We need a floor-standing six-axis arc welding robot arm for shops that weld frames and boxes, run the cells themselves and do their own repairs. It comes complete with torch (350 A, air-cooled), wire feeder and a 15 kg spool of the ISO 544 S300 size. Reach is 2.0 m to the wrist centre, with 6 kg on the flange. They want 0.1 mm repeatability, 150 deg/s round the base and 250 deg/s at the wrist. It should swing 150 degrees each way from straight ahead, and the torch should roll 180 each way. Their worst stoppages come from cables and hoses catching on clamps when the torch goes inside a box, so please solve that.

It runs two shifts in dust and spatter. A torch knock must stop the robot without bending the arm, and an axis that runs past its end at full speed mustn't damage a casting. The torch cable has to come out without opening the arm. After a weekend switched off, the robot must still know where it is. Complete with a full spool it stays under 300 kg, for the lifting gear they have. It bolts to existing floor plates with four M16 anchors on a 286 mm square. Existing tooling needs a flange with a 55 mm spigot, a 45 mm bore and six M4 on a 62 mm circle. The leads from our cabinet end in 24 B and 16 B heavy-duty connectors.

We expect about 400 a year. We're a machine works with a sheet shop and a foundry we buy from. There's no hard tooling for this job, and final assembly is a few fitters with ordinary tools and a bench.

# The design

**1. What 2.0 m and 6 kg ask of the axes**

J2 sits 155 mm ahead of J1. The lower arm is 800 mm long, and the wrist centre lies 1,025 mm ahead of J3 and 215 above it. Reach is 155 + 800 + √(1,025² + 215²) = 2,002 mm.

The worst case is the arm stretched level. The payload alone then asks 6 × 9.81 × 1.957 = 115 N m of J2; the arm's own weight asks most of the rest. The second case is a runaway into the end of travel.

**2. The torch cable goes through the arm**

An outside cable needs a slack loop for the torch's roll, and that loop is what catches inside a box. So J4, J5 and J6 leave their middle free for a 22 mm torch cable.

- A J6 motor at the flange would sit beside the 106 mm wrist barrel and make it about 146 mm wide. Both 100 W wrist motors therefore lie in the forearm's fork and drive by belts.
- J6 gets 60/15 × 56/16 × 95/19 = 70 to 1 through two belts, mitre gears and a ring gear.
- The ring gear is split. Two 33 N springs at 27.2 mm radius twist its halves apart with 1.8 N m, which takes up that mesh's play.
- In J4, a nylon liner of 24 mm bore keeps the torch cable from the wrist's leads.

The price is twist. J4 and J6 together can turn the torch cable 370 degrees over 1.11 m, or about 330 deg/m. It must be bought and tested for that.

**3. Feeder on the elbow, spool on the turret**

A feeder on the turret would have to push wire through 2 m of conduit before the torch cable. On the elbow it pulls through the conduit and pushes only through the torch cable, with its outlet on the J4 axis.

The spool can't go there too: 15.75 kg × 9.81 × 0.8 m = 124 N m more on J2, which has about 100 to spare. It stands on the turret, on a sprung cork brake.

**4. Drives against loads**

Holding torques marked * are estimates still to be tested.

| Axis | Motor, total ratio | Needed, N m | Rated, N m |
|---|---|---|---|
| J1 | 2 kW, 122.5 | no weight | 620 |
| J2 | 3 kW, 111 | 917* | 1,020 |
| J3 | 1.5 kW, 81 | 278* | 310 |
| J4 | 400 W, 100 | 13* | 85 |
| J5 | 100 W, 101 | 13.3* | 16 |
| J6 | 100 W, 70 | see below | 5.8 |

J6 holds 6 kg up to 5.8 / 58.9 = 98 mm off its axis, and less with the torch and its cable on. J1 reaches 3,514 × 6 / 122.5 = 172 deg/s.

J1 to J3 use cycloidal reducers whose own bearings carry the arm. J4 and J5 use strain wave units, and J6 runs in a crossed roller bearing. A balancer on J2 would relieve the motor, but adds a wearing assembly to an axis that holds its load without one.

**5. Nine lines through a turning base**

Power, signal, gas and welding current run up the J1 axis in a 55 mm tube, clamped at the floor and beside the J2 motor's top. The shortest free length is an estimated 543 mm, so 175 degrees gives 322 deg/m. Cable rated at 180 deg/m would need 0.97 m, and so a mast. All nine must be 360 deg/m torsion types. Counted only by the 477 mm of height up to the upper clamp's lower row, the twist is 367 deg/m. That is over the rating, so the controller must hold J1 to the 150 degrees asked, or 314 deg/m, until a life test of this bundle allows more.

**6. Stops that fold instead of castings that break**

A solid stop would pass a runaway's energy into gears and castings. J1, J2 and J3 are stopped by replaceable S235 tubes or cups just beyond their drawn ranges.

- In normal use they stay elastic. On J2, drive peak and weight give (2,695 + 917) / 0.139 = 26 kN on 124 mm² of cup, 210 MPa against 235.
- In a runaway the J2 cup buckles, then folds over 30 mm at an estimated mean force of 24.3 kN, and so takes 729 J. It needs about 660 J.
- J3's range ends at ±80 degrees. Well beyond that the feeder would meet the lower arm at one end, and the fork would at the other.

**7. Links and their making**

With 400 a year and no hard tooling, the links are sand cast and then milled.

- Base and turret are ductile iron. They carry the J1 and J2 reducers, and their mass doesn't load J2.
- Lower arm, elbow, neck, fork and wrist housing are A356 aluminium in T6. The lower arm is a cored box with 9 mm walls; its end windows support the core and later admit the screws.
- Turret, elbow, fork and wrist housing are poured in printed sand cores, so they need no core boxes.
- Machined faces carry 2.5 mm of stock. Pilots centre the large joints and diamond pins clock them.
- Our spur gears are hobbed from 42CrMo4. Shafts and seats are turned.
- Feeder case, connector box and brackets are laser cut or punched, then folded, with threads tapped in the thicker sheets.

**8. A knock at the torch**

A 140 N spring holds the torch on its seat. Tipping it at a 72 mm lever takes 10 N m, about 30 N at the wire's tip, and then a switch opens the safety chain. Friction may raise that by half. A laminate adapter and neck sleeve keep welding current off the arm.

**Bought**

- Servo motors with brakes and absolute encoders, reducers, belts, pulleys and bearings
- Wire drive, gas valve, torch consumables, connectors and cable frames
- One 3.6 V cell that keeps the encoders' position; it changes from outside, and a capacitor bridges the change

**Order of assembly**

1. Bolt the base to the stand that service needs too. Bolt the J1 reducer under the turret, lower both onto the base, and screw the floor clamp under the web.
2. Fit the J1 motor, J2 reducer, motor plate and motor, then the upper clamp and the lower arm.
3. Build the elbow on the bench with its J3 and J4 drives, and bolt it to the arm.
4. Add neck and fork, then the bench-built wrist. Shim the mitre gears and tension the belts.
5. With J1 at zero, lay the harness in untwisted and close its frames. Plug the junction, grease, and set zero with a pin gauge.
6. Add the torch, then the feeder and the spool carrier.

**Service**

- The torch's power pin is released behind the feeder door. Its 23 mm boot draws forward through the 24 mm liner and the wrist.
- J3 to J6 and the collision switch unplug under one cover on the elbow.
- The floor clamp opens from below, so to change a line through J1 the robot must come off its anchors. That is the price of the long free length. Nobody may work under a hanging robot, so it needs a stand to bolt to, open below; its footing has to be worked out against tipping.
- After a runaway, replace the folded cup or tube, check zero and look for cracks at the stop lug. J1's tubes lie under the turret, which must be lifted off the base to change them. Its screws sit under the base's web, so for this too the robot goes on the stand first. Draw the harness down out of the turret before the lift, and swing the turret clear before anyone reaches into the base.

**Check against the brief**

- Reach 2.0 m: met, 2,002 mm.
- Payload 6 kg: to be tested. The estimates take it at the flange's face, on top of the torch's own weight, and leave 10 % on J2 and J3, from which the weight of the fork's covers and J5's stops has still to come; both sums must be redone with it before release. J5 holds it up to (16 − 13.3) / 58.9 = 46 mm further out; a longer tool must be lighter.
- Repeatability 0.1 mm: to be tested. Mitre gear play alone gives about 0.04 mm at the wire's tip. The play of J1's spur gears, divided by only 36.75 and felt at full reach, has to be worked out too, and the gears set closer if it takes too much.
- Speeds: met, 172 deg/s at J1 and 294 or more at the wrist.
- Swing and roll: met, ±150 at J1 even with the limit above, and ±220 degrees at J6; the life of the twisted cables is to be tested.
- No snagging at the torch: not yet met, and to be tested. Ahead of the elbow no line runs outside the arm, but the torch cable and the wrist's leads lie open between the fork's tines, from below and near the wrist also from above, where a narrow clamp could touch them. Covers must close that slot, with a flexible guard where the wrist swings; its room, and how a new torch cable then finds the liner unseen, have to be worked out. Behind the elbow the wire conduit, the arm's cable conduit and the feeder's cables still loop outside and need free room.
- Under 300 kg: met, an estimated 259 kg with a full spool.
- Anchors: met in size, four 18 mm holes on a 286 mm square. Their pull at J2's peak isn't shown; it must be worked out and agreed with the buyer for the floor plates.
- Connectors: met in size, 24 B and 16 B; the contacts in the cabinet's leads are still to be confirmed.
- S300 spool: met, a 50.3 mm hub for bores from 50.5 and widths to 103.
- Flange: met in its sizes, but not yet for existing tooling. The torch's adapter covers it, so other tooling goes on in the torch's place, and needs a hole for the 4 mm pin that clocks the torch. That pin must sit in the adapter instead.
- Torch at 350 A: its socket, power pin and cable end are rated for that; the neck's heat is to be tested. The 50 mm² supply cable carries only about 285 A without a pause, so the buyer must name the duty, and full duty needs a thicker one.
- Torch knock: to be tested.
- Runaway: J1 to J3 to be tested, as the folding forces need a crush test. The J2 lug reaches an estimated 154 MPa against a yield of 165, and its corners may yield slightly. The lug must be thickened until they don't; its new size has to be worked out. J5 misses this target: only the controller keeps the torch off the forearm. It needs folding stops too; size and lost swing have to be worked out. J4 and J6 have no casting in their way: J6's 440 degrees are more than a full turn, and with J5 bent to 130 degrees the torch still ends 680 + 368 cos 130° + 205 cos 161° = 250 mm ahead of J4's ring. Past their ends they wind up the torch cable and the wrist's leads, which must then be replaced.
- Torch cable out without opening the arm: met; the torch comes off its holder and the feeder door opens. How a new one goes in past the fork's covers is still open.
- Position kept over a weekend: met by the cell, 8,500 mAh / 0.3 mA = 28,000 hours.
- Two shifts in dust and spatter: seals and covers are provided, except over the fork's slot; life to be tested.
- No hard tooling: met. The castings need patterns and some core boxes, but no dies.
- Own repairs, and assembly with ordinary tools and a bench: not yet met. Both also need a hoist, and the pin gauge and stand of step 3 below.

**Next**

The model that follows has none of these changes yet. Steps 1 and 2 hold up its release; step 3 must be done before the first robot is assembled.

1. Size and draw the fork's closure, the J2 lug and J5's stops, and set J1's range to ±150 degrees.
2. Redraw flange and adapter.
3. Design and build the stand and the pin gauge.

design.py (build123d, millimetres) builds the pieces and their assembly, and ends with product, the parts list, where each made piece names the folder of its shop programs. Its other words: bodies: what moves as one, the first standing still; joins: how the copies of a body hold; joints: a tree, each at 0 in the pose drawn; holds_by: the pair that keeps a setting, or hand, or load; stops: copies that meet at the end of a range; couples: gears, screws, belts and cables; cables: drawn only; order: each copy with the way it comes from, and how far; show: about six seconds of the product at work; stands: false if it is held, hung or bolted down; mounted: what a wall, door or bench holds; yearly: how many are made in a year; spec: the ratings, loads, sizes and flows of such a product; drives: what moves each axis; tools: tool points with their payload. Part 1 of 6:

FILE: design.py
"""Six-axis hollow-wrist arc welding robot, 2.0 m reach, 6 kg, with wire feeder, spool carrier and torch.

Links are drawn with X forward, Y to the robot's left and Z up, each about its own joint; the robot stands facing -x.
"""

import functools
import math

from build123d import *


# ---- Axes
SHOULDER_X, SHOULDER_Z = 155, 430  # J2, from the middle of the foot
ARM_LENGTH = 800  # J2 to J3
ELBOW_RISE, ROLL_X = 215, 345  # the J4 axis above J3, and its ring ahead of J3
WRIST_X = 680  # J4 ring to J5
WRIST_BEND = 54
FLANGE_X = 110  # J5 to the tool flange
STOCK = 2.5  # on the machined faces of castings
LEAD_IN = 0.8  # chamfer at the mouth of every seat
EDGE_BREAK = 0.35  # on the rims of milled faces that a hand meets; cut, but not drawn
PLAY, CASE_PLAY = 0.04, 0.12  # a pilot in a bored seat, and a large one in a milled seat
TIGHT, SLIP = 0.008, 0.01  # a bearing is tight on its shaft and in an N7 seat in aluminium, and slips into H7 in steel
NIP = 0.2  # a clamped bearing ring stands so far proud of its seat
ZERO_HOLE, ZERO_DEPTH = 4, 5  # one in each link of an axis: a gauge with two pins enters both at zero
X, Y, Z = Vector(1, 0, 0), Vector(0, 1, 0), Vector(0, 0, 1)

# ---- ISO metric screws: pitch, clearance hole, head diameter (ISO 4762), key
PITCH = {3: 0.5, 4: 0.7, 5: 0.8, 6: 1, 8: 1.25, 10: 1.5, 12: 1.75}
CLEAR = {3: 3.4, 4: 4.5, 5: 5.5, 6: 6.6, 8: 9, 10: 11, 12: 13.5}
HEAD = {3: 5.5, 4: 7, 5: 8.5, 6: 10, 8: 13, 10: 16, 12: 18}
KEY = {3: 2.5, 4: 3, 5: 4, 6: 5, 8: 6, 10: 8, 12: 10}
DRILL_POINT, JIG_POINT = 140, 118

# ---- Servo motors: frame, pilot, bolt circle, screw, flange, shaft, shaft length, key, body length, encoder housing;
# sockets: the power socket behind the flange, its reach, and that of the encoder socket
SERVO_180 = dict(frame=180, pilot=114.3, circle=200, screw=12, flange=16, shaft=35, reach=55, key=10, length=138, encoder=75, sockets=(86, 132, 99))
SERVO_130 = dict(frame=130, pilot=110, circle=145, screw=8, flange=12, shaft=22, reach=55, key=6, length=126, encoder=42, sockets=(52, 138, 93))
SERVO_130_LONG = dict(SERVO_130, length=158, sockets=(98, 97, 82))
SERVO_60 = dict(frame=60, pilot=50, circle=70, screw=5, flange=7, shaft=14, reach=30, key=5, length=112, encoder=32)
SERVO_40 = dict(frame=40, pilot=30, circle=46, screw=4, flange=5, shaft=8, reach=25, key=0, length=84, encoder=22)
PILOT_HEIGHT, J4_SOCKETS = 2.5, (-72, -128)
O_RING_CORD, O_RING_GROOVE, MOTOR_O_RING = 2.5, (3.5, 1.9), 118
DOWEL, DOWEL_LENGTH = 6, 16
DIAMOND_LENGTH, DIAMOND_TIGHT = 18, 0.02  # captive between the floors of two blind holes; an r6 shank is tight in every H7 hole
DIAMOND_LAND, DIAMOND_WAIST = 1, 4.6  # a pin beside a pilot bears on two lands, which leave it 0.12 each way along the radius
TOOL_PIN, CROSS_PIN = (4, 12), (3, 16)  # clock the torch, and fix the J6 mitre gears and pulley
BONDED_SEAL = {6: (13, 2), 8: (17, 2), 10: (21, 2.5)}  # outside and thickness: hardened, and wide enough to keep the aluminium under 175 MPa

# ---- Cycloidal reducers, measured back from the output face; taps: (screw, radius, angles); port: the grease way through the carrier
CLUSTER = (-24, -8, 8, 24)
RV1 = dict(od=250, body=199, front=40, back=62, length=75, circle=233, count=14, screw=10, carrier=170, bore=64, ratio=36.75, o_ring=82, case_ring=206, dowel=(50, 0), port=(57, -40),
           taps=[(12, 68, [20 + 40 * k for k in range(9)])])
RV2 = dict(od=244, body=190, front=44, back=60, length=72, circle=226, count=12, screw=10, carrier=160, bore=25, ratio=111, o_ring=148, case_ring=196, dowel=(52, 30), port=(54, 270),
           taps=[(8, 66, [c + a for c in (90, 210, 330) for a in CLUSTER]), (10, 45, [90, 210, 330])])
RV3 = dict(od=190, body=150, front=28, back=43, length=65, circle=175, count=16, screw=8, carrier=122, bore=19, ratio=81, o_ring=110, case_ring=155, dowel=(42, 90), port=(37, 210),
           taps=[(6, 50, [c + a for c in (30, 150, 270) for a in CLUSTER]), (10, 33, [30, 150, 270])])

# ---- Base
FOOT, FOOT_HIGH, FOOT_PAD, FOOT_WAIST = 340, 28, 72, 9
ANCHOR_PITCH, ANCHOR_HOLE = 286, 18  # for M16 anchors
DRUM_R, DRUM_TOP, DRUM_WALL = 151, 168, 12
WEB_LOW, RV1_Z = 90, 110  # the web that carries the J1 reducer
ANCHOR_SEAT = 34  # spot face for washer and socket
BLOCK_HALF, BLOCK_BACK, BLOCK_WALL = 118, -186, 16  # the cable tunnel behind the drum, between the rear anchors
DRAIN_Z, DRAIN_R, DRAIN_O_RING = 100, 149, 12  # J1's old grease leaves through the web
STOP_R, STOP_GROOVE, STOP_FLOOR = 173, 20, 158
# The J1 stop is a block that slides in a closed pocket between two steel tubes. They bear the drive's peak torque (11 kN) unharmed.
# In a runaway one folds, stops the stretched arm with its payload, gears and rotor from full speed, and is replaced.
STOP_BLOCK, STOP_FINGER, STOP_LEDGE = (30, 70, 35), 11, (8, 13.7)  # the strip holds the block down by its ledge
STOP_X, STOP_SEAT, STOP_PLAY, STOP_WALL = -164.75, 136, 0.5, -130
J1_BUFFER, J1_BUFFER_X = (22, 2, 64), -166  # outside, wall, length
STOP_STRIP, STRIP_X, STRIP_SCREW_X = (22, 68, 8), -146, -143
# Split frames grip the harness at the bulkhead: middle, and the cables with their diameters in two rows
FRAMES = {"Robot cable frame": ((-46, 58), [("J1 power", 11), ("J2 power", 11), ("arm power", 14), ("J1 encoder", 7), ("J2 encoder", 7), ("arm signal", 10)]),
          "Welding cable frame": ((56, 62), [("spare", 0), ("feeder", 8), ("gas", 6), ("weld", 16)])}
FRAME_WIDE, FRAME_HIGH, WAY_PITCH = 58, 17, 21.5
BASE_FRAMES = ("Robot cable frame", "Welding cable frame")
# The harness twists between two slim frames, at the floor and beside the top of the J2 motor: middle, height of the lowest row, and the rows
TWIST_FRAMES = {"Floor cable frame": (-6, 15, [("J1 power", "J1 encoder", "J2 power", "J2 encoder", "arm power", "arm signal", "gas", "weld", "feeder")]),
                "Top cable frame": (3, 492, [("J1 power", "feeder", "weld", "gas"), ("J1 encoder", "J2 power", "J2 encoder", "arm power", "arm signal")])}
ROW_PITCH, ROW_RIM, WAY_WEB, FORK_EAR, FORK_PLAY = 19, 12, 3, 15, 1  # each stands on the two ears of a forked bracket
FLOOR_SHEET, FLOOR_X, FLOOR_FOOT = 5, -88, (44, -123)  # the bracket under the web: front of its upright, width and end of its foot
FLOOR_SCREWS = [(-112, TWIST_FRAMES["Floor cable frame"][0] + y) for y in (-11, 11)]
BULKHEAD, BULKHEAD_SCREWS = (116, 14.2, 132, 4), [(y, z) for y in (-109, 109) for z in (26, 74, 122)]  # shuts the tunnel: half width, z from, z to, thickness
BOX_HALF, BOX_LOW, BOX_SHEET, BOX_PLATE, BOX_STANDOFF = 150, 12, 2, 4, 90
BOX_BACK = BLOCK_BACK - BOX_STANDOFF - 0.3 - BOX_PLATE  # the hood is a little longer than the standoffs, so that the plate clamps it
BOX_POSTS = [(y, z) for y in (-140, 140) for z in (22, 157)]
POWER_PLUG, SIGNAL_PLUG = (-62, 55, 112, 36, 130), (-62, 118, 86, 36, 103)  # y, z, cut-out and screw pitch of 24 B and 16 B housings
FITTINGS = {"weld": (92, 120, 30), "gas": (40, 128, 12), "feeder": (92, 58, 20)}  # y, z, hole
BOARD, BOARD_HOLES, BOARD_AT, BOARD_LIFT = (70, 44, 1.6), (62, 36), (-236, 112), 12
EARTH_AT, BASE_EARTH, BOX_EARTH, ARM_EARTH = (20, 30), (130, 124), (-240, 56), (-38, 84)  # earth studs of plate, base, box and lower arm
BOARD_INLET, BOARD_OUTLETS = (0, -14), [(x, 14) for x in (-16, 0, 16)]
BATTERY_AT, BATTERY_THREAD, CELL, CELL_TOP = (125, 86), 32, (26.2, 50), 12  # the encoders' cell, under a screw cap on the connector plate
HOLDER_END = CELL_TOP - CELL[1] - 8

# ---- Turret and J1 gears
RIM_R, RIM_LOW, RIM_HIGH, TURRET_R, DECK_Z = 165, 172, 184, 150, 242
GEAR_ROOM_R, GEAR_ROOF = 98, 222
J1_MODULE, J1_PINION, J1_WHEEL = 2, 27, 90
J1_WHEEL_Z, J1_FACE = 192, 18
J1_SLEEVE, J1_SLEEVE_CIRCLE = 86, 75
J1_MOTOR_ANGLE, J1_SEAT = 165, 268
TUBE_OD, TUBE_ID, TUBE_FLANGE, TUBE_CIRCLE, TUBE_LOW, TUBE_TOP, TUBE_O_RING = 60, 55, 92, 80, 96, 258, 65
CHEEK_R, CHEEK_OUT, CHEEK_IN, CHEEK_BACK, CHEEK_LEAN = 122, -64, -28, 64, 26
CABLE_BOX = (-148, -40, -150, 186, 266)  # x from, x to, face, z from, z to
CABLE_BOX_GLAND, TURRET_PLUGS = (-92, 226), [(-24, 72), (30, 68), (-20, -80), (26, -74)]
CONDUIT_START, CONDUIT_PLATE, CONDUIT_SCREWS = (14, 290), (-10, 82, 264, 316, 3), [(72, 276), (72, 304)]  # x from, x to, z from, z to, thickness
CLAMP_SHEET, CLAMP_Y, CLAMP_STEM, CLAMP_FOOT = 5, 55, 46, (34, 85)  # the bracket beside the J1 tube: back and width of its upright, width and end of its foot
CLAMP_SCREWS = [(TWIST_FRAMES["Top cable frame"][0] + x, 74) for x in (-9, 9)]
POST_Y, POST_SCREWS = 166, [(x, z) for x in (-47, -75) for z in (200, 228)]
J2_OUT, J2_SEAT, J2_PAD = -72, 24, 176  # output face, motor seat, square of the motor plate
J2_VENT, J3_VENT = (87, (0, 15)), (-7, 10)  # the old grease leaves here

# ---- Lower arm: z, half width, inner face, outer face, outer chamfer
ARM_ROWS = [(0, 115, -74, -140, 16), (45, 109, -75, -147, 17), (130, 87, -82, -171, 21), (230, 68, -94, -183, 22), (330, 61, -97, -184, 22),
            (470, 59, -98, -184, 22), (600, 62, -97, -183, 22), (700, 73, -96, -177, 20), (765, 82, -96, -164, 17), (800, 84, -96, -160, 16)]
ARM_PARTING, ARM_WALL = -114, 9
ARM_HUBS = (-67, -85)  # inner faces at J2 and J3
ARM_FLOORS = (-93, -106)  # under the screw heads
J3_OUT, J3_SEAT, J3_ZERO_X = -88, 8, -9
CLIP_Z, CLIP_SCREW_X, CLIP_SEAT, CLIP_AT, CLIP_BORE = (218, 400, 583), -30, -181, (-85, -170), 26
J2_RANGE, J2_OVERRUN = (-85, 150), 2
J2_DOG, J2_DOG_Y = (-2, 36, 124, 154), -47  # the ribbed lug over the cheek's ring, which meets a buffer square on: x from, x to, z from, z to
J2_DOG_X, J2_DOG_Z = sum(J2_DOG[:2]) / 2, sum(J2_DOG[2:]) / 2
# Each J2 stop is a steel cup. It bears the drive's peak torque and the arm's weight unharmed; in a runaway it folds,
# stops the falling arm with its payload and rotor from full speed, and is replaced.
J2_BUFFER, J2_BUFFER_Y = (20.5, 16.2, 52, 45), -54  # outside, bore, length, depth of the bore
J2_SEAT_CUT, J2_SEAT_RUNS = (12, -43), ((127, 160), (127, 151))  # the cups' milled seats: width of the cut and y of its floor; from and to, rear and front
J3_RANGE, J3_OVERRUN = (-80, 80), 2
J3_DOG, J3_DOG_Y, J3_DOG_DRAFT, J3_DOG_FILLET = (-18, 16, -120, -98), (-90, -57), 1.5, 5  # the lug under the elbow's hub, which meets a buffer square on: x from, x to, z from, z to, from J3
J3_DOG_X, J3_DOG_Z = sum(J3_DOG[:2]) / 2, sum(J3_DOG[2:]) / 2
HOLDER_Z, HOLDER_SEAT, HOLDER_PAD, CONDUIT_Y = (180, 622), -177, -165, -140  # the conduit's two holders inside the beam

# ---- Elbow
HUB_R, HUB_SIDE, SHELF_Z = 97, 27, 108
# Each J3 stop is a folding steel cup like J2's, on a boss between elbow and lower arm
J3_BUFFER = (20, 16.2, 40, 33)  # outside, bore, length, depth of the bore
J3_BUFFER_Y, J3_BOSS_Y, J3_BOSS_ROOTS = -68, -80, (-16, 20)  # y of the cups, of the bosses' tops, and of their roots, rear and front
J3_BOSS = [(-STOCK, 25, 3), (-STOCK, -13, 3), (28, -13, 12), (54, 9, 4), (54, 43, 4)]  # behind the cup's seat, and from its axis toward J3
J3_GUSSET, J3_GUSSET_Y = [(-50, 17, 1), (4, -12, 3), (4, 24, 3), (-50, 23, 1)], -44  # it leads the boss's pull into the hub
J3_SEAT_CUT, J3_SEAT_RUN = (12, -55), (24, -14)  # the cups' milled seats: width of the cut and y of its floor; from and to
BARREL_R, J4_SEAT = 95, 246
BELT_CASE = (165, 208, 66, 40, 172)  # x from, x to, radius, half height and end of its arm
JUNCTION_Y, JUNCTION_HIGH = -112, 34
JUNCTION = [(198, 262, 14), (300, 262, 14), (318, 222, 14), (292, 98, 16), (212, 98, 16), (188, 215, 14)]
JUNCTION_SCREWS = [(209, 248), (301, 236), (281, 110), (221, 110)]
CROWN_APEX, CROWN_CREASES = (252, 200), [(300, 98, 0), (310, 262, 5), (194, 262, 5), (204, 98, 0)]  # the cover's facets: x, z, and how far each crease falls
CONDUIT_AT, CONDUIT_D, CONDUIT_THREAD = (251, 140), 30, 36
PANEL, PANEL_SEAT, PANEL_HIGH, PANEL_SHEET = (240, 262, 162, 246), -100, 34, 1.5  # the junction's angle for nine plugs: x from, x to, z from, z to
PANEL_SCREWS = [(PANEL[0] + 6, z) for z in (PANEL[2] + 8, PANEL[3] - 8)]
PLUG_ROWS = {"Motor": (-114, (174, 194, 214, 234)), "Sensor": (-128, (172, 188, 204, 220, 236))}  # y and z: J3 to J6, and the collision switch
PLUG_SIZES = {"J3": (18.4, 12.8), "Motor": (13.8, 9.6), "Sensor": (9.6, 6.8)}  # the J3 motor takes a heavier plug than the others
PLUGS = [("J3" if (kind, row) == ("Motor", 0) else kind, y, z) for kind, (y, rows) in PLUG_ROWS.items() for row, z in enumerate(rows)]
PLUG_OUT, SOCKET_BACK = 19, 14
CROSS_WAY, CROSS_MOUTH = (232, 116, 30), 77  # x, z and diameter of the cable way under the barrel; y of its mouth
WRIST_LEADS, LEAD_R = (6, 5, 6, 5, 3), 16.4  # J6, J5 and the collision switch, and where they lie in the J4 tube
LEAD_WAY = (-96, 200, 24)  # y, z and diameter of the way out for the wrist's leads
SHELF_SCREWS = [(x, y) for x in (-62, 62) for y in (-30, -4)]
# strain wave unit, hollow, size 40
SW4 = dict(od=175, flange=14, circle=158, body=140, depth=40, out=30, input=48, bore=46, shaft=55, face=118, out_circle=88, end=64, in_circle=55, ratio=50, pilot=68, dowel=(52, 270))
J4_PLATE = (58, 60, 8)  # the nut plate that slides to tension the belt
J4_TUBE = (44, 41, 72, 60)  # outside, bore, flange, its screw circle
LEAD_GUIDE, LEAD_SLOT = (26.4, 24, 370), 8  # keeps the torch cable from the wrist's leads where both twist: outside, bore, length

# ---- Toothed belts, HTD 3M: small pulley, large pulley, teeth of the belt, width
BELT_PITCH, BELT_LAND, BELT_BACK, BELT_TOOTH = 3, 0.38, 0.8, 1.15
BELT4, BELT5, BELT6A, BELT6B = (40, 80, 148, 9), (30, 30, 262, 6), (15, 60, 115, 6), (16, 56, 229, 6)
PULLEY_HUB, FLAT_R, GENERATOR_FLAT = 7, 3, 3.2  # each set screw bears on a flat
J4_NOSE = 7.5  # of the motor's pulley, up to the shaft's shoulder
BELT4_X, BELT5_Y, BELT6A_Y, BELT6B_Y = 184.5, -85, 75, 92

# ---- Forearm, from the J4 ring: x, half width, top, bottom, corner radius
NECK_LENGTH, NECK_WALL, NECK_BORE, FORK_PILOT = 205, 7, 60, 66
NECK_SEAT, NECK_DOWEL = 18, (52, 90)  # under its screws; radius and angle
NECK_ROWS = [(20, 76, 78, -78, 56), (50, 70, 70, -72, 32), (100, 67, 66, -64, 26), (160, 66, 66, -56, 26), (196, 66, 66, -54, 34)]
NECK_PANEL, NECK_PANEL_Y = (92, 162, -32, 34, 10), 64.5  # sunk into both sides
FORK_SIDE, FORK_ROOT, NOSE_R, FORK_RIM = 80, 240, 56, 7
FORK_TOP = [(234, 98, 14), (300, 97, 300), (640, 56, 60)]
FORK_BELLY = [(628, -44, 60), (545, -12, 220), (440, -12, 130), (352, -44, 110), (234, -44, 14)]
WEB, NOSE_WEB, WEB_STEP = (52, 60), (66, 75), (470, 590)  # inner and outer faces of the tines, and where they step out
COVER_HIGH, COVER_WALL, COVER_SEAT = 24, 4, 7
COVER_SCREWS = [(241, 52), (241, -20), (314, 88), (448, 72), (581, 56), (704, 43), (704, -43), (590, -22), (448, -9), (314, -37)]
BELT5_RISE, BELT6A_RISE, BELT6B_RISE = 9.3, 11.6, 6.6  # degrees
PLATE_SLOTS, PLATE_SHEET = [(-16, -29), (16, -29), (30, 12)], 4
SEAT_FLANGE, SEAT_CIRCLE, SEAT_BODY = 84, 73, 27
SMALL_BEARING, END_BEARING = (8, 19, 6), (6, 15, 5)  # 698 and 696
J5_BEARING = (50, 65, 7)
J5_FACE, J5_SEAT = -61, -72
SW5 = dict(od=80, length=26, circle=68, face=56, out_circle=44, pilot=28, ratio=100)  # flat strain wave unit, size 17

# ---- Wrist: X along J6
EAR_R, EAR_IN, EAR_OUT, EAR_FLOOR = 48, -22, -60, -32
GEAR_EAR_R, GEAR_EAR_IN, GEAR_EAR_OUT = 27, 30, 61
WRIST_R, WRIST_BACK, WRIST_FRONT = 53, 58, 96
COLLAR_X, EAR_BOSS = 74, (40, 2)  # the barrel's eight-sided collar; the ring round the ear's middle
BULGE_PAD = (52, 85, 2)  # stands on the bulge over the J6 pinion: x from, x to, height
J6_MODULE, J6_PINION, J6_WHEEL = 0.8, 19, 95
J6_GEAR_X, J6_SPLIT_X, J6_GEAR_END, J6_REGISTER = 71, 76, 81, (33, 1.5)  # the wheel is split in two halves
J6_SPRING_R, J6_SPRING_POCKET = 27.2, (7.4, 14, 2.5)  # two springs twist the loose half against the pinion's other flank
J6_SLEEVE, J6_SLEEVE_HOLE = (5, 6.6), 5.4  # the screws pass the loose half in sleeves, which leave it free to turn 0.3 either way at the teeth
MITRE_TEETH, MITRE_BACK, MITRE_PLAY = 20, 18, 0.02  # module 1, a lapped pair that is shimmed to this backlash
SEAT_SHIM, MITRE_SHIM = 0.5, 0.5  # one under a bearing's outer ring moves shaft and gear to the cones' apex; the other takes up the float behind the pinned gear
J6_BEARING, J6_SEAL = (60, 90, 13), (70, 85, 8)
J6_BUSH, J6_BUSH_X = (40, 44, 30), 59  # keeps the torch cable off the turning wheel, and the grease behind a narrow gap
TOOL_SPIGOT, TOOL_BORE, TOOL_CIRCLE = 55, 45, 62
TOOL_PIN_AT = (TOOL_CIRCLE / 2, 30)  # radius and angle
GEAR_CIRCLE, RING_CIRCLE, TRUNNION_CIRCLE = 52.5, 98, 41

# ---- Torch, along J6
ADAPTER_D, SENSOR_X, SENSOR_D, SENSOR_CIRCLE = 108, 142, 98, 84
CAP_X, HOLDER_X, BODY_X, BODY_END = 186, 196, 247, 313
PISTON_X, PISTON_SKIRT, SWITCH_AT, SENSOR_KEY_X = 180, 26, (23, 210), 191
PISTON_PLAY = 0.8  # acetal in aluminium loses 0.45 of it between 20 and 90 C
SENSOR_SPIGOT, SENSOR_PIN_AT, SENSOR_FIXING = 10, (28, 90), (30, 150, 270)  # the closed sensor sits in the adapter on a pin and three screws
NECK_D, NECK_ID, NECK_START, NECK_CORNER, NECK_BEND, NECK_RADIUS, NECK_TAIL = 16, 10.2, 255, 368, 31, 80, 87
NECK_THREAD, NECK_SLEEVE, NECK_JACKET = 16, 26, 20  # M12 in both ends; sleeve and jacket insulate the live tube from end to end

# ---- Wire feeder, from J3
FEEDER_X, FEEDER_Y, FEEDER_Z, FEEDER_SEAM, FEEDER_BEVEL, FEEDER_SHEET, SEAM_GAP = (-189, 113), (-126, 31), (136, 340), -34.5, 24, 1.5, 0.25
LOUVRE, LOUVRE_X, LOUVRE_Z = (62, 12, 6), (-118, -42, 34), (172, 192, 272, 292)
LATCH_AT, LATCH_HOLE, LATCH_TRAVEL = (-38, 186), (20, 38), 7.5
KEEPER, KEEPER_Y, KEEPER_TOP = (30, 20, 3), 26.5, 174  # width, foot and thickness
HINGE, HINGE_X = (50, 30, 1.1, 4.6, 2.4), (-110, 34)  # butt hinge: length, width, leaf, knuckle, pin
RAIL_X, RAIL_Y, RAIL_SHEET = (-150, 82), (-84, 14), 3
RAIL_SCREWS = [(x, y) for x in (-130, 36) for y in (-95, 23)]
DRIVE_SHEET, DRIVE_WAY, HOOD_SCREWS = 5, (66, 262), [(-152, 152), (66, 152)]
DRIVE_FLANGE, TOP_SCREW = 36, 26  # the drive plate's flange carries the hinge line; from the seam
DRIVE_SCREWS = [(x, z) for x in (-95, 35) for z in (185, 265)]
TORCH_BLOCK, TORCH_PIN, TORCH_BOOT = (48, 84, 15, 21), (16, 28), (23, 50)  # the torch's socket inside the case: x from, x to, face, half height
TORCH_SCREWS = [(TORCH_BLOCK[0] + 8, ELBOW_RISE - 14), (TORCH_BLOCK[1] - 8, ELBOW_RISE + 14)]
ROLL_PITCH, GUIDE_GAP = 52, 9  # between the pairs of feed rolls; from their nip to a guide tube
END_SEAM = (1.5, 186)  # down each end wall, where the drive plate is welded in: width, length
FEEDER_VENTS = [(y, z) for y in (-8, 4, 16) for z in (148, 160, 172)]

# ---- Spool carrier
SPOOL_AT, SPOOL_Y, SPOOL_D, SPOOL_WIDE, SPOOL_BORE = (-140, 430), 222, 286, 103, 50.8  # the hub takes every S300 spool of ISO 544: bore from 50.5, width to 103
POST_SHEET, BRACKET_SHEET, OUTLET_ANGLE = 10, 4, 147
STOP_SLEEVE, HUB_CIRCLE = 25, 42
HUB_FLANGE, DRIVE_PIN = (104, 12), (0, 44.5)  # the pin stands in the spool's standard drive hole
GUARD_R, GUARD_SHEET, GUARD_Y, GUARD_ARC = 165, 3, (214, 334), (-138, 158)


def polar(r, angle):
    return r * math.cos(math.radians(angle)), r * math.sin(math.radians(angle))


def pitch_radius(teeth):
    return teeth * BELT_PITCH / 2 / math.pi


def centres(belt):
    """The distance between the two pulleys of a belt."""
    r1, r2, c = pitch_radius(belt[0]), pitch_radius(belt[1]), belt[2] * BELT_PITCH / 2
    for _ in range(30):
        a = math.asin((r2 - r1) / c)
        c = (belt[2] * BELT_PITCH - r1 * (math.pi - 2 * a) - r2 * (math.pi + 2 * a)) / 2 / math.cos(a)
    return c


def behind(point, belt, rise):
    dx, dz = polar(centres(belt), 180 - rise)
    return point[0] + dx, point[1] + dz


J1_MOTOR = polar(J1_MODULE * (J1_PINION + J1_WHEEL) / 2, J1_MOTOR_ANGLE)
J4_MOTOR_Y = centres(BELT4)
J5_MOTOR = behind((WRIST_X, 0), BELT5, BELT5_RISE)
IDLER = behind((WRIST_X, 0), BELT6B, BELT6B_RISE)
J6_MOTOR = behind(IDLER, BELT6A, BELT6A_RISE)
PINION_Y = J6_MODULE * (J6_PINION + J6_WHEEL) / 2


# ======== Sketches and solids ========
def across(axis):
    """The two axes in which outlines across this one are given: (y, z), (x, z) or (x, y)."""
    return (Y, Z) if abs(axis.X) > 0.5 else (X, Z) if abs(axis.Y) > 0.5 else (X, Y)


def spots(axis, level, points):
    u, v = across(axis)
    return [u * p[0] + v * p[1] + Vector(*map(abs, axis)) * level for p in points]


def circle_of(diameter, count, start=0, about=(0, 0)):
    return [(about[0] + x, about[1] + y) for x, y in (polar(diameter / 2, start + 360 * k / count) for k in range(count))]


def on(axis, point=(0, 0, 0), turn=0):
    """The place whose z points along the axis."""
    return Plane(origin=Vector(point), x_dir=across(axis)[0], z_dir=axis).location * Rot(0, 0, turn)


def loop(points, radii):
    """A closed line through the points, each corner rounded by its radius."""
    corners = []
    for k, (p, r) in enumerate(zip(points, radii)):
        a, b = (points[k - 1] - p).normalized(), (points[(k + 1) % len(points)] - p).normalized()
        half = math.radians(a.get_angle(b)) / 2
        corners.append((p + a * (r / math.tan(half)), p + (a + b).normalized() * (r / math.sin(half) - r), p + b * (r / math.tan(half))) if r else (p,))
    edges = []
    for corner, following in zip(corners, corners[1:] + corners[:1]):
        if len(corner) == 3:
            edges.append(Edge.make_three_point_arc(*corner))
        if (following[0] - corner[-1]).length > 1e-5:
            edges.append(Edge.make_line(corner[-1], following[0]))
    return Wire(edges)


def outline(axis, level, points):
    """Corners are (u, v) or (u, v, radius)."""
    return loop(spots(axis, level, points), [p[2] if len(p) > 2 else 0 for p in points])


def oblong(u0, u1, v0, v1, r=0):
    return [(u0, v0, r), (u1, v0, r), (u1, v1, r), (u0, v1, r)]


def square(side, r=0, about=(0, 0)):
    return oblong(about[0] - side / 2, about[0] + side / 2, about[1] - side / 2, about[1] + side / 2, r)


def inset(points, by):
    """The same outline, so much further in."""
    way = math.copysign(1, sum(p[0] * q[1] - q[0] * p[1] for p, q in zip(points, points[1:] + points[:1])))
    out = []
    for before, p, after in zip(points[-1:] + points, points, points[1:] + points[:1]):
        a, b = Vector(p[0] - before[0], p[1] - before[1]).normalized(), Vector(after[0] - p[0], after[1] - p[1]).normalized()
        shift = Z.cross(a + b) * (way * by / (1 + a.dot(b)))
        r = p[2] if len(p) > 2 else 0
        out.append((p[0] + shift.X, p[1] + shift.Y, r and max(r - by * way * math.copysign(1, a.cross(b).Z), 1)))
    return out


def stepped(axis, points, levels):
    """A solid on one outline through levels (level, inset): draft, bevels and rounded edges."""
    return Solid.make_loft([outline(axis, level, inset(points, by)) for level, by in levels], ruled=True)


def prism(axis, points, start, end, draft=0, edge=0):
    """An outline drawn out from start to end, with draft in degrees, or with both ends' edges rounded."""
    if draft:
        return stepped(axis, points, [(start, 0), (end, abs(end - start) * math.tan(math.radians(draft)))])
    solid = Solid.extrude(Face(outline(axis, start, points)), axis * (end - start))
    return solid.fillet(edge, [e for e in solid.edges() if abs((e @ 0 - e @ 1).dot(axis)) < 1e-6]) if edge else solid


def rod(axis, diameter, start, end, about=(0, 0)):
    return Solid.make_cylinder(diameter / 2, abs(end - start), Plane(on(axis, spots(axis, min(start, end), [about])[0])))


def spun(axis, profile, about=(0, 0), arc=360):
    """A half section of corners (radius, level) or (radius, level, fillet), turned about the axis."""
    centre, u = spots(axis, 0, [about])[0], across(axis)[0]
    section = loop([centre + u * p[0] + axis * p[1] for p in profile], [p[2] if len(p) > 2 else 0 for p in profile])
    return Solid.revolve(Face(section), arc, Axis(centre, axis))


def eased(rows, count):
    """Rows at even steps, on curves that pass through the given ones, start and end level, and never overshoot."""
    rates = [[(v - u) / (b[0] - a[0]) for u, v in zip(a, b)] for a, b in zip(rows, rows[1:])]
    level = [1] + [0] * (len(rows[0]) - 1)
    slopes = [level, *([2 * p * q / (p + q) if p * q > 0 else 0 for p, q in zip(a, b)] for a, b in zip(rates, rates[1:])), level]
    out = []
    for i in range(count):
        s = rows[0][0] + i * (rows[-1][0] - rows[0][0]) / (count - 1)
        k = max(j for j in range(len(rows) - 1) if rows[j][0] <= s)
        h = rows[k + 1][0] - rows[k][0]
        t = (s - rows[k][0]) / h
        out.append([(1 + 2 * t) * (1 - t) ** 2 * a + t * (1 - t) ** 2 * h * p + t * t * (3 - 2 * t) * b + t * t * (t - 1) * h * q
                    for a, b, p, q in zip(rows[k], rows[k + 1], slopes[k], slopes[k + 1])])
    return out


def join(*solids):
    for solid in solids:
        add(solid)


def blend(part, solid, radius):
    """The two as one, with a fillet where they meet."""
    both = part + solid
    return both.fillet(radius, new_edges(part, solid, combined=both))


def faceted(solid, *facets):
    """Each facet is three points, anticlockwise as seen from outside."""
    for a, b, c in (map(Vector, facet) for facet in facets):
        solid = solid.split(Plane(a, z_dir=(b - a).cross(c - a)), Keep.BOTTOM)
    return solid


def cut(*solids):
    for solid in solids:
        add(solid, mode=Mode.SUBTRACT)


def cut_all(solids):
    """Many tools that don't touch each other, at once."""
    add(list(solids), mode=Mode.SUBTRACT)


# ======== Machined features: each is cut from the piece being built and noted for its program ========
FEATURES = []


def feature(kind, axis, level, points, tool, **sizes):
    """The axis points out of the face, toward the spindle."""
    FEATURES.append(dict(kind=kind, axis=axis, points=spots(axis, level, points), **sizes))
    cut_all(tool.moved(on(axis, p)) for p in spots(axis, level, points))


def point_of(d, angle=DRILL_POINT):
    return d / 2 / math.tan(math.radians(angle / 2))


def drilled(axis, level, points, d, depth, above=0, ream=False):
    tool = spun(Z, [(0, above), (d / 2, above), (d / 2, -depth), (0, -depth - point_of(d))])
    feature("drill", axis, level, points, tool, d=d, depth=depth, above=above, ream=ream)


def tapped(axis, level, points, m, depth, above=0, jig=False, deep=0):
    core, deep = round(m - PITCH[m], 1), deep or depth + 2.5 * PITCH[m]
    tool = spun(Z, [(0, above), (m / 2, above), (m / 2, -depth), (core / 2, -depth), (core / 2, -deep), (0, -deep - point_of(core))])
    feature("tap", axis, level, points, tool, d=m, core=core, depth=depth, deep=deep, above=above, jig=jig)


def bored(axis, level, points, d, depth, cored=0, above=0, fit=False):
    """A round recess with a flat floor; cored: the hole that is there already; a fit has a lead-in."""
    lead = LEAD_IN if d > 20 else LEAD_IN / 2
    mouth = [(d / 2 + lead, above + 0.01), (d / 2 + lead, 0), (d / 2, -lead)] if fit else [(d / 2, above)]
    tool = spun(Z, [(0, mouth[0][1]), *mouth, (d / 2, -depth), (0, -depth)])
    feature("bore", axis, level, points, tool, d=d, depth=depth, cored=cored, above=above, fit=fit)


def pocket(axis, level, points, size, r, depth, above=0, rim=False):
    """A pocket or slot; rim: only its walls have stock on them."""
    tool = prism(Z, oblong(-size[0] / 2, size[0] / 2, -size[1] / 2, size[1] / 2, r), -depth, above)
    feature("pocket", axis, level, points, tool, size=size, r=r, depth=depth, above=above, rim=rim)


def slotted(axis, level, ends, d, depth, above=0):
    """One straight pass of an end mill, in any direction across the axis."""
    a, b = spots(axis, level, ends)
    FEATURES.append(dict(kind="slot", axis=axis, points=[a, b], d=d, depth=depth, above=above))
    with BuildSketch(Plane((a + b) / 2 - axis * depth, b - a, axis), mode=Mode.PRIVATE) as slot:
        SlotCenterToCenter((b - a).length, d)
    extrude(slot.sketch, depth + above, mode=Mode.SUBTRACT)


def o_ring_groove(axis, level, point, bore):
    wide, depth = O_RING_GROOVE
    feature("groove", axis, level, [point], spun(Z, oblong(bore / 2, bore / 2 + wide, -depth, 0.01)), bore=bore, wide=wide, depth=depth)


def clamping_holes(axis, level, points, depth, d=8.5):
    """Drilled first: the casting is screwed down through them while it is milled."""
    feature("clamp", axis, level, points, rod(Z, d, -depth, 1), d=d, depth=depth)


def dowel_hole(axis, level, point, play=0, size=(DOWEL, DOWEL_LENGTH)):
    drilled(axis, level, [point], size[0] + play, size[1] / 2 + 1.5, ream=True)


def jig_hole(axis, point, d=ZERO_HOLE, depth=ZERO_DEPTH, above=1):
    """A plain hole in any direction."""
    FEATURES.append(dict(kind="cross", axis=axis, points=[Vector(point)], d=d, depth=depth, above=above))
    cut(spun(Z, [(0, above), (d / 2, above), (d / 2, -depth), (0, -depth - point_of(d, JIG_POINT))]).moved(Plane(Vector(point), z_dir=axis).location))


def jig_port(axis, point, m, depth, deep):
    """A long passage in any direction, tapped at its mouth for a plug or a screw."""
    core, place = round(m - PITCH[m], 1), Plane(Vector(point), z_dir=axis).location
    FEATURES.append(dict(kind="cross", axis=axis, points=[Vector(point)], d=m, core=core, depth=depth, deep=deep, above=1))
    cut(spun(Z, [(0, 1), (m / 2, 1), (m / 2, -depth), (core / 2, -depth), (core / 2, -deep), (0, -deep - point_of(core, JIG_POINT))]).moved(place))


def spot_faced(axis, level, points, d, depth):
    """With a flat-ended drill, which reaches down beside a wall."""
    feature("spot", axis, level, points, rod(Z, d, -depth, 0.5), d=d, depth=depth)


def faced(axis, level, point, size, stock=STOCK):
    """The stock taken off a face that stands clear: size is a rectangle."""
    feature("face", axis, level, [point], prism(Z, oblong(-size[0] / 2, size[0] / 2, -size[1] / 2, size[1] / 2), 0, stock + 1), size=size, above=stock)


def flanked(axis, level, point, side, half, depth):
    """A face that looks along x, cut with the side of a cutter."""
    feature("flank", axis, level, [point], prism(Z, oblong(0, 8 * side, -half, half), -depth, 1), side=side, half=half, depth=depth)


def faced_ring(axis, level, point, outer, inner):
    feature("ring", axis, level, [point], rod(Z, outer, 0, STOCK + 1), d=outer, cored=inner)


# ======== Teeth ========
def involute(angle):
    return math.tan(angle) - angle


def half_tooth(radius, module, teeth, backlash):
    """Half the angle that a 20 degree tooth fills at this radius."""
    pitch, pressure = module * teeth / 2, math.radians(20)
    base = pitch * math.cos(pressure)
    return (math.pi * module / 2 - backlash) / 2 / pitch + involute(pressure) - involute(math.acos(min(base / radius, 1)))


def toothed(flank, teeth, level=0):
    """The outline of a wheel whose flank runs through (radius, half angle) from root to tip; a tooth stands on +x."""
    at = lambda r, a: Vector(r * math.cos(a), r * math.sin(a), level)
    edges, step = [], 2 * math.pi / teeth
    for k in range(teeth):
        rising, falling = [at(r, k * step - a) for r, a in flank], [at(r, k * step + a) for r, a in flank[::-1]]
        arcs = lambda p: [Edge.make_three_point_arc(*p[i:i + 3]) for i in range(0, len(p) - 1, 2)]
        edges += [*arcs(rising), Edge.make_line(rising[-1], falling[0]), *arcs(falling), Edge.make_line(falling[-1], at(flank[0][0], (k + 1) * step - flank[0][1]))]
    return Wire(edges)


def backlash_of(module):
    return 0.05 * module


def tooth_gaps(module, teeth, start, end):
    """What the hob takes away."""
    pitch, half = module * teeth / 2, lambda r: half_tooth(r, module, teeth, backlash_of(module))
    root, form = pitch - 1.25 * module, pitch - 0.9 * module
    flank = [(root, half(form) + 0.3 * module / pitch), (root + 0.1 * module, half(form) + 0.11 * module / pitch), *((r, half(r)) for r in (form, pitch, pitch + 1.05 * module))]
    return Solid.extrude(Face(Wire.make_circle(pitch + 2 * module, Plane.XY.offset(start)), [toothed(flank, teeth, start)]), Z * (end - start))


# ======== Sheet ========
K_FACTOR = 0.38


def unfolded(legs, angles, t):
    """Legs are measured to the corners of the outside face; inside radius t. Gives the flat's length, and its bends (middle, angle)."""
    at, bends = 0, []
    for leg, angle in zip(legs, angles):
        back, allowance = 2 * t * math.tan(math.radians(abs(angle)) / 2), math.radians(abs(angle)) * t * (1 + K_FACTOR)
        bends.append((at + leg - back + allowance / 2, angle))
        at += leg - 2 * back + allowance
    return at + legs[-1], bends


def folded(flat, bends, t):
    """The flat folded along lines of constant x; what lies before the first bend stays on z = 0."""
    box, place, start, parts = flat.bounding_box(), Location(), None, []
    strip = lambda a, b: (flat & Face(outline(Z, 0, oblong(a, b, box.min.Y - 1, box.max.Y + 1)))).faces()
    for middle, angle in bends:
        half = math.radians(abs(angle)) * t * (1 + K_FACTOR) / 2
        parts += [Solid.extrude(f, Z * t).moved(place) for f in strip(box.min.X - 1 if start is None else start, middle - half)]
        hinge = Axis((middle - half, 0, 2 * t if angle > 0 else -t), -Y if angle > 0 else Y)
        for f in strip(middle - half, middle + half):
            ends = f.bounding_box()
            parts.append(Solid.revolve(Face(outline(X, middle - half, oblong(ends.min.Y, ends.max.Y, 0, t))), abs(angle), hinge).moved(place))
        place, start = place * Pos(hinge.position) * Rot(0, -angle, 0) * Pos(-hinge.position) * Pos(-2 * half, 0, 0), middle + half
    parts += [Solid.extrude(f, Z * t).moved(place) for f in strip(box.min.X - 1 if start is None else start, box.max.X + 1)]
    return parts[0].fuse(*parts[1:]) if bends else parts[0]


def blank(points, holes=(), windows=()):
    """A flat with round holes (points, diameter) and windows (outlines)."""
    rounds = [Wire.make_circle(d / 2, Plane(origin=(*p, 0))) for places, d in holes for p in places]
    return Face(outline(Z, 0, points), rounds + [outline(Z, 0, w) for w in windows])


def sheet_piece(flat, bends, t):
    with BuildPart() as piece:
        add(folded(flat, bends, t))
    return piece.part


# ======== Castings: each as poured, with its stock, and then as machined ========
def taps_of(unit):
    return [(m, [polar(r, a) for a in angles]) for m, r, angles in unit["taps"]]


def case_holes(unit, about=(0, 0)):
    return circle_of(unit["circle"], unit["count"], 0, about)


def motor_holes(servo, about=(0, 0)):
    return circle_of(servo["circle"], 4, 45, about)


def moved(points, by):
    return [(p[0] + by[0], p[1] + by[1], *p[2:]) for p in points]

ANCHORS = [(x * ANCHOR_PITCH / 2, y * ANCHOR_PITCH / 2) for x in (-1, 1) for y in (-1, 1)]
FOOT_PINS = [(ANCHOR_PITCH / 2 + 6, y * (ANCHOR_PITCH / 2 - 34)) for y in (-1, 1)]  # locate the robot on its plate
BASE_DRAINS = circle_of(236, 6, 30)
STRIP_SCREWS = [(STRIP_SCREW_X, y) for y in (-27, -9, 9, 27)]
DRAIN_WAY = Vector(*polar(1, RV1["port"][1]), 0)


@functools.cache
def base_outside():
    h, pad = FOOT / 2, FOOT / 2 - FOOT_PAD
    side = [(h, 14 - h, 6), (h, -pad, 6), (h - FOOT_WAIST, 10 - pad, 6), (h - FOOT_WAIST, pad - 10, 6), (h, pad, 6), (h, h - 14, 6)]
    foot = [(x * c - y * s, x * s + y * c, r) for c, s in ((1, 0), (0, 1), (-1, 0), (0, -1)) for x, y, r in side]
    tunnel = [(-40, BLOCK_HALF, 5), (BLOCK_BACK + 24, BLOCK_HALF, 6), (BLOCK_BACK + 19, BOX_HALF + 3, 5), (BLOCK_BACK - 5.2, BOX_HALF + 3, 5)]
    with BuildPart() as outside:
        join(stepped(Z, foot, [(-STOCK, 0), (FOOT_HIGH - 2, 0.7), (FOOT_HIGH, 2.5)]),
             spun(Z, [(0, 10), (DRUM_R + 6, 10), (DRUM_R + 5, FOOT_HIGH + 0.5), (DRUM_R, FOOT_HIGH + 2, 3), (DRUM_R - 2.8, DRUM_TOP + STOCK), (0, DRUM_TOP + STOCK)]),
             prism(Z, tunnel + [(x, -y, r) for x, y, r in tunnel[::-1]], -STOCK, DRUM_TOP + STOCK, draft=1.1))
    return outside.part


@functools.cache
def base_core():
    """The reducer's room, the room under the web, the cable tunnel and the reliefs under the foot; with prints."""
    r, half = DRUM_R - DRUM_WALL - 3, BLOCK_HALF - BLOCK_WALL
    with BuildPart() as core:
        join(spun(Z, [(0, -30), (r, -30), (r + 1, -STOCK), (r, WEB_LOW, 10), (32, WEB_LOW), (32, RV1_Z + STOCK), (r, RV1_Z + STOCK, 10), (r, DRUM_TOP + STOCK), (r - 1, 200), (0, 200)]),
             prism(Z, oblong(-225, -80, -half, half, 10), -STOCK, 78, draft=1.1),
             prism(Z, oblong(-224, -152, 2 - half, half - 2, 10), 70, STOP_SEAT - 14, draft=1.1),
             prism(Z, oblong(-52, 52, -200, 200, 5), -STOCK, 11, draft=5))
        cut(prism(Z, oblong(-150, STOP_WALL, -60, 60), RV1_Z, DRUM_TOP + STOCK))  # the drum is thicker at the J1 stop
    return core.part


@functools.cache
def base_casting():
    return base_outside() - base_core()


def make_base():
    with BuildPart() as base:
        add(base_casting())
        clamping_holes(Z, RV1_Z + STOCK, BASE_DRAINS, RV1_Z + STOCK - WEB_LOW + 1)
        faced(-Z, 0, (-12, 0), (FOOT + 30, FOOT + 4))
        for m, points in taps_of(RV1):
            bored(-Z, WEB_LOW, points, 20, 1, above=1)
            drilled(-Z, WEB_LOW + 1, points, CLEAR[m], RV1_Z - WEB_LOW + STOCK)
        faced(Z, DRUM_TOP, (-20, 0), (FOOT + 6, 2 * BOX_HALF + 10), stock=5.5)
        bored(Z, RV1_Z + STOCK, [(0, 0)], RV1["carrier"] + PLAY, STOCK, cored=64, fit=True)
        bored(Z, RV1_Z, [(0, 0)], 75, 8, cored=64, fit=True)  # lip seal on the cable tube
        o_ring_groove(Z, RV1_Z, (0, 0), RV1["o_ring"])
        dowel_hole(Z, RV1_Z, polar(*RV1["dowel"]))
        track = spun(Z, oblong(STOP_R - STOP_GROOVE / 2, STOP_R + STOP_GROOVE / 2, 0, DRUM_TOP - STOP_FLOOR + 1))
        feature("track", Z, STOP_FLOOR, [(0, 0)], track, d=2 * STOP_R, wide=STOP_GROOVE, above=DRUM_TOP - STOP_FLOOR, arc=(110, 250))  # for the J1 stop screw
        pocket(Z, DRUM_TOP, [(STOP_X, 0)], (STOP_BLOCK[0] + STOP_PLAY, STOP_BLOCK[1] + 2 * J1_BUFFER[2] + STOP_PLAY), 4, DRUM_TOP - STOP_SEAT, above=0.5)
        pocket(Z, DRUM_TOP, [(STRIP_X, 0)], (STOP_STRIP[0] + STOP_PLAY, STOP_STRIP[1] + 8), 4, DRUM_TOP - STOP_FLOOR + STOP_STRIP[2], above=0.5)
        tapped(Z, STOP_FLOOR - STOP_STRIP[2], STRIP_SCREWS, 6, 13.5)
        drilled(Z, RV1_Z, [polar(*RV1["port"])], 8, RV1_Z - DRAIN_Z)
        o_ring_groove(Z, RV1_Z, polar(*RV1["port"]), DRAIN_O_RING)
        jig_port(DRAIN_WAY, DRAIN_WAY * DRAIN_R + Z * DRAIN_Z, 10, 13, DRAIN_R - RV1["port"][0] + 6)
        spot_faced(Z, FOOT_HIGH, ANCHORS, ANCHOR_SEAT, 1.5)
        drilled(-Z, 0, ANCHORS, ANCHOR_HOLE, FOOT_HIGH + 1)
        drilled(-Z, 0, FOOT_PINS, 8, FOOT_HIGH + 1, ream=True)
        for up, level in ((Z, DRUM_TOP), (-Z, 0)):  # the back, half from each side
            flanked(up, level, (BLOCK_BACK, 0), -1, BOX_HALF + 5, DRUM_TOP / 2 + 1)
        tapped(-X, BLOCK_BACK, BOX_POSTS + BULKHEAD_SCREWS, 5, 10, jig=True)
        tapped(-X, BLOCK_BACK, [BASE_EARTH], 6, 11, jig=True)
        tapped(-Z, WEB_LOW, FLOOR_SCREWS, 6, 13, jig=True)
        jig_hole(-Y, (0, 2.5 - DRUM_R, DRUM_TOP - 10))  # zero of J1
        for side in (Y, -Y):
            tapped(side, side.Y * (BLOCK_HALF - 3), [(-106, z) for z in (48, 94, 140)], 5, 8, above=3, jig=True)
    return base.part


SHOULDER = (SHOULDER_X, SHOULDER_Z)
BOX_COVER_SCREWS = [(x, z) for x in (CABLE_BOX[0] + 7, CABLE_BOX[1] - 7) for z in (CABLE_BOX[3] + 7, CABLE_BOX[4] - 7)]
J1_CASE_SCREWS = [p for p in case_holes(RV1) if math.dist(p, J1_MOTOR) > 42]  # none under the pinion


def turret_cheek():
    """The ring round J2, leaning forward on a plate, and the faceted web that braces it on the drum."""
    low, inner = RIM_LOW - STOCK, CHEEK_IN + STOCK
    corner = lambda angle, half: (*moved([polar(CHEEK_R / math.cos(math.radians(half)), angle)], SHOULDER)[0], CHEEK_R)
    brow = corner(45 - CHEEK_LEAN, 45)
    toe = (brow[0] - (brow[1] - low) * math.tan(math.radians(CHEEK_LEAN)), low)
    plate = prism(Y, [(CHEEK_BACK, low), toe, brow, corner(135 - CHEEK_LEAN, 45), corner(203 - CHEEK_LEAN, 23), (CHEEK_BACK, 323, 60)], CHEEK_OUT, inner)
    plate = plate.fillet(5, [e for e in plate.edges().group_by(Axis.Y)[0] if e.center().Z > low + 1])
    foot, side, peak, back = (RIM_R, 62, RIM_LOW + 2), (112, 92, DECK_Z), (258, inner, 362), (96, inner, 290)
    web = faceted(prism(Y, [(CHEEK_BACK, low), toe, brow[:2], (CHEEK_BACK, brow[1])], inner - 30, 125), (foot, side, peak), (peak, side, back))
    web = web.fillet(5, [e for e in web.edges() if e.center().Z > low + 1 and e.center().Y > inner - 29])
    return plate + web.split(Plane((0, inner, 0), z_dir=Y))


def j2_stop(end):
    """The lower arm's frame where its dog meets the buffer at that end of the range."""
    return Pos(SHOULDER_X, 0, SHOULDER_Z) * Rot(0, J2_RANGE[end] + (2 * end - 1) * J2_OVERRUN, 0)


J2_STOP_SEATS = (J2_DOG[0] + 1 - J2_BUFFER[2], J2_DOG[1] - 1 + J2_BUFFER[2])


def j2_buffer_seat(end):
    """Its z points at the dog."""
    return j2_stop(end) * on((X, -X)[end], (J2_STOP_SEATS[end], J2_BUFFER_Y, J2_DOG_Z))


@functools.cache
def turret_casting():
    low = RIM_LOW - STOCK
    with BuildPart() as turret:
        join(spun(Z, [(0, low), (RIM_R, low), (RIM_R, RIM_HIGH, 4), (TURRET_R + 1, RIM_HIGH, 3), (TURRET_R, DECK_Z, 20), (46, DECK_Z, 3), (45, TUBE_TOP - 3, 3), (0, TUBE_TOP - 3)]),
             turret_cheek(),
             prism(Y, [(90, 226), (90, 400), (42, 396), (16, 360, 30), (-118, 292, 12), (-122, 226)], CHEEK_OUT + 0.5, -47, edge=4),
             prism(Z, square(136, 16, J1_MOTOR), RIM_HIGH + 2, J1_SEAT + STOCK),
             prism(Y, oblong(CABLE_BOX[0], CABLE_BOX[1], CABLE_BOX[3], CABLE_BOX[4], 5), CABLE_BOX[2] - STOCK, -56),
             prism(Y, oblong(-88, -34, RIM_HIGH + 3, DECK_Z - 3, 6), 100, POST_Y + STOCK),
             spun(Z, [(0, low), (13, low), (12, 222), (0, 232)], (STOP_R, 0)),
             j2_stop(0) * prism(Y, oblong(J2_STOP_SEATS[0] - 54, J2_STOP_SEATS[0] + STOCK, CHEEK_R - 32, J2_DOG[3] + 3, 4), CHEEK_OUT + 0.3, CHEEK_IN - 2))  # rear stop of J2
        track = j2_stop(1) * prism(Y, oblong(-90, J2_STOP_SEATS[1] - STOCK, 60, J2_DOG[3] + 8, 4), CHEEK_OUT - 5, J2_DOG_Y + 6)
        cut(track - rod(Y, 2 * CHEEK_R + 1, CHEEK_OUT - 9, 0, SHOULDER),  # the dog's way, whose end is the front stop
            rod(Y, 2 * CHEEK_R + 6, CHEEK_IN + STOCK, 80, SHOULDER),  # room for the motor plate
            prism(Y, oblong(SHOULDER_X, 300, 335, SHOULDER_Z), CHEEK_IN + STOCK, 80),  # the web ends blunt beside it
            rod(Y, RV2["body"] - 2 * STOCK, -80, 0, SHOULDER),
            prism(Y, [(-48, TUBE_TOP - 1), (50, TUBE_TOP - 1), (50, 325, 48), (-48, 325, 48)], -80, -20),  # arch for the conduit
            spun(Z, [(0, 160), (GEAR_ROOM_R - 1, 160), (GEAR_ROOM_R - 1, GEAR_ROOF - STOCK, 5), (27, GEAR_ROOF - STOCK), (27, 270), (0, 270)]),
            spun(Z, oblong(88, 136, 203, 228, 8), arc=190).rotate(Axis.Z, -95),  # cored out over the screws, and up into the web
            Solid.make_loft([outline(Z, 212, oblong(104, 158, -46, 42, 12)), outline(Z, 242, oblong(118, 184, -35, 26, 12)), outline(Z, 286, oblong(166, 202, -35, -4, 12))], ruled=True),
            spun(Z, [(0, 189.5), (34, 189.5, 2), (34, 280), (0, 280)], J1_MOTOR),
            prism(Y, oblong(CABLE_BOX[0] + 13, CABLE_BOX[1] - 13, CABLE_BOX[3] + 16, CABLE_BOX[4] - 8, 8), -160, -100),
            prism(Z, oblong(-122, -50, -140, -72, 12), 226, 280))  # the welding lines drop in here
    return turret.part
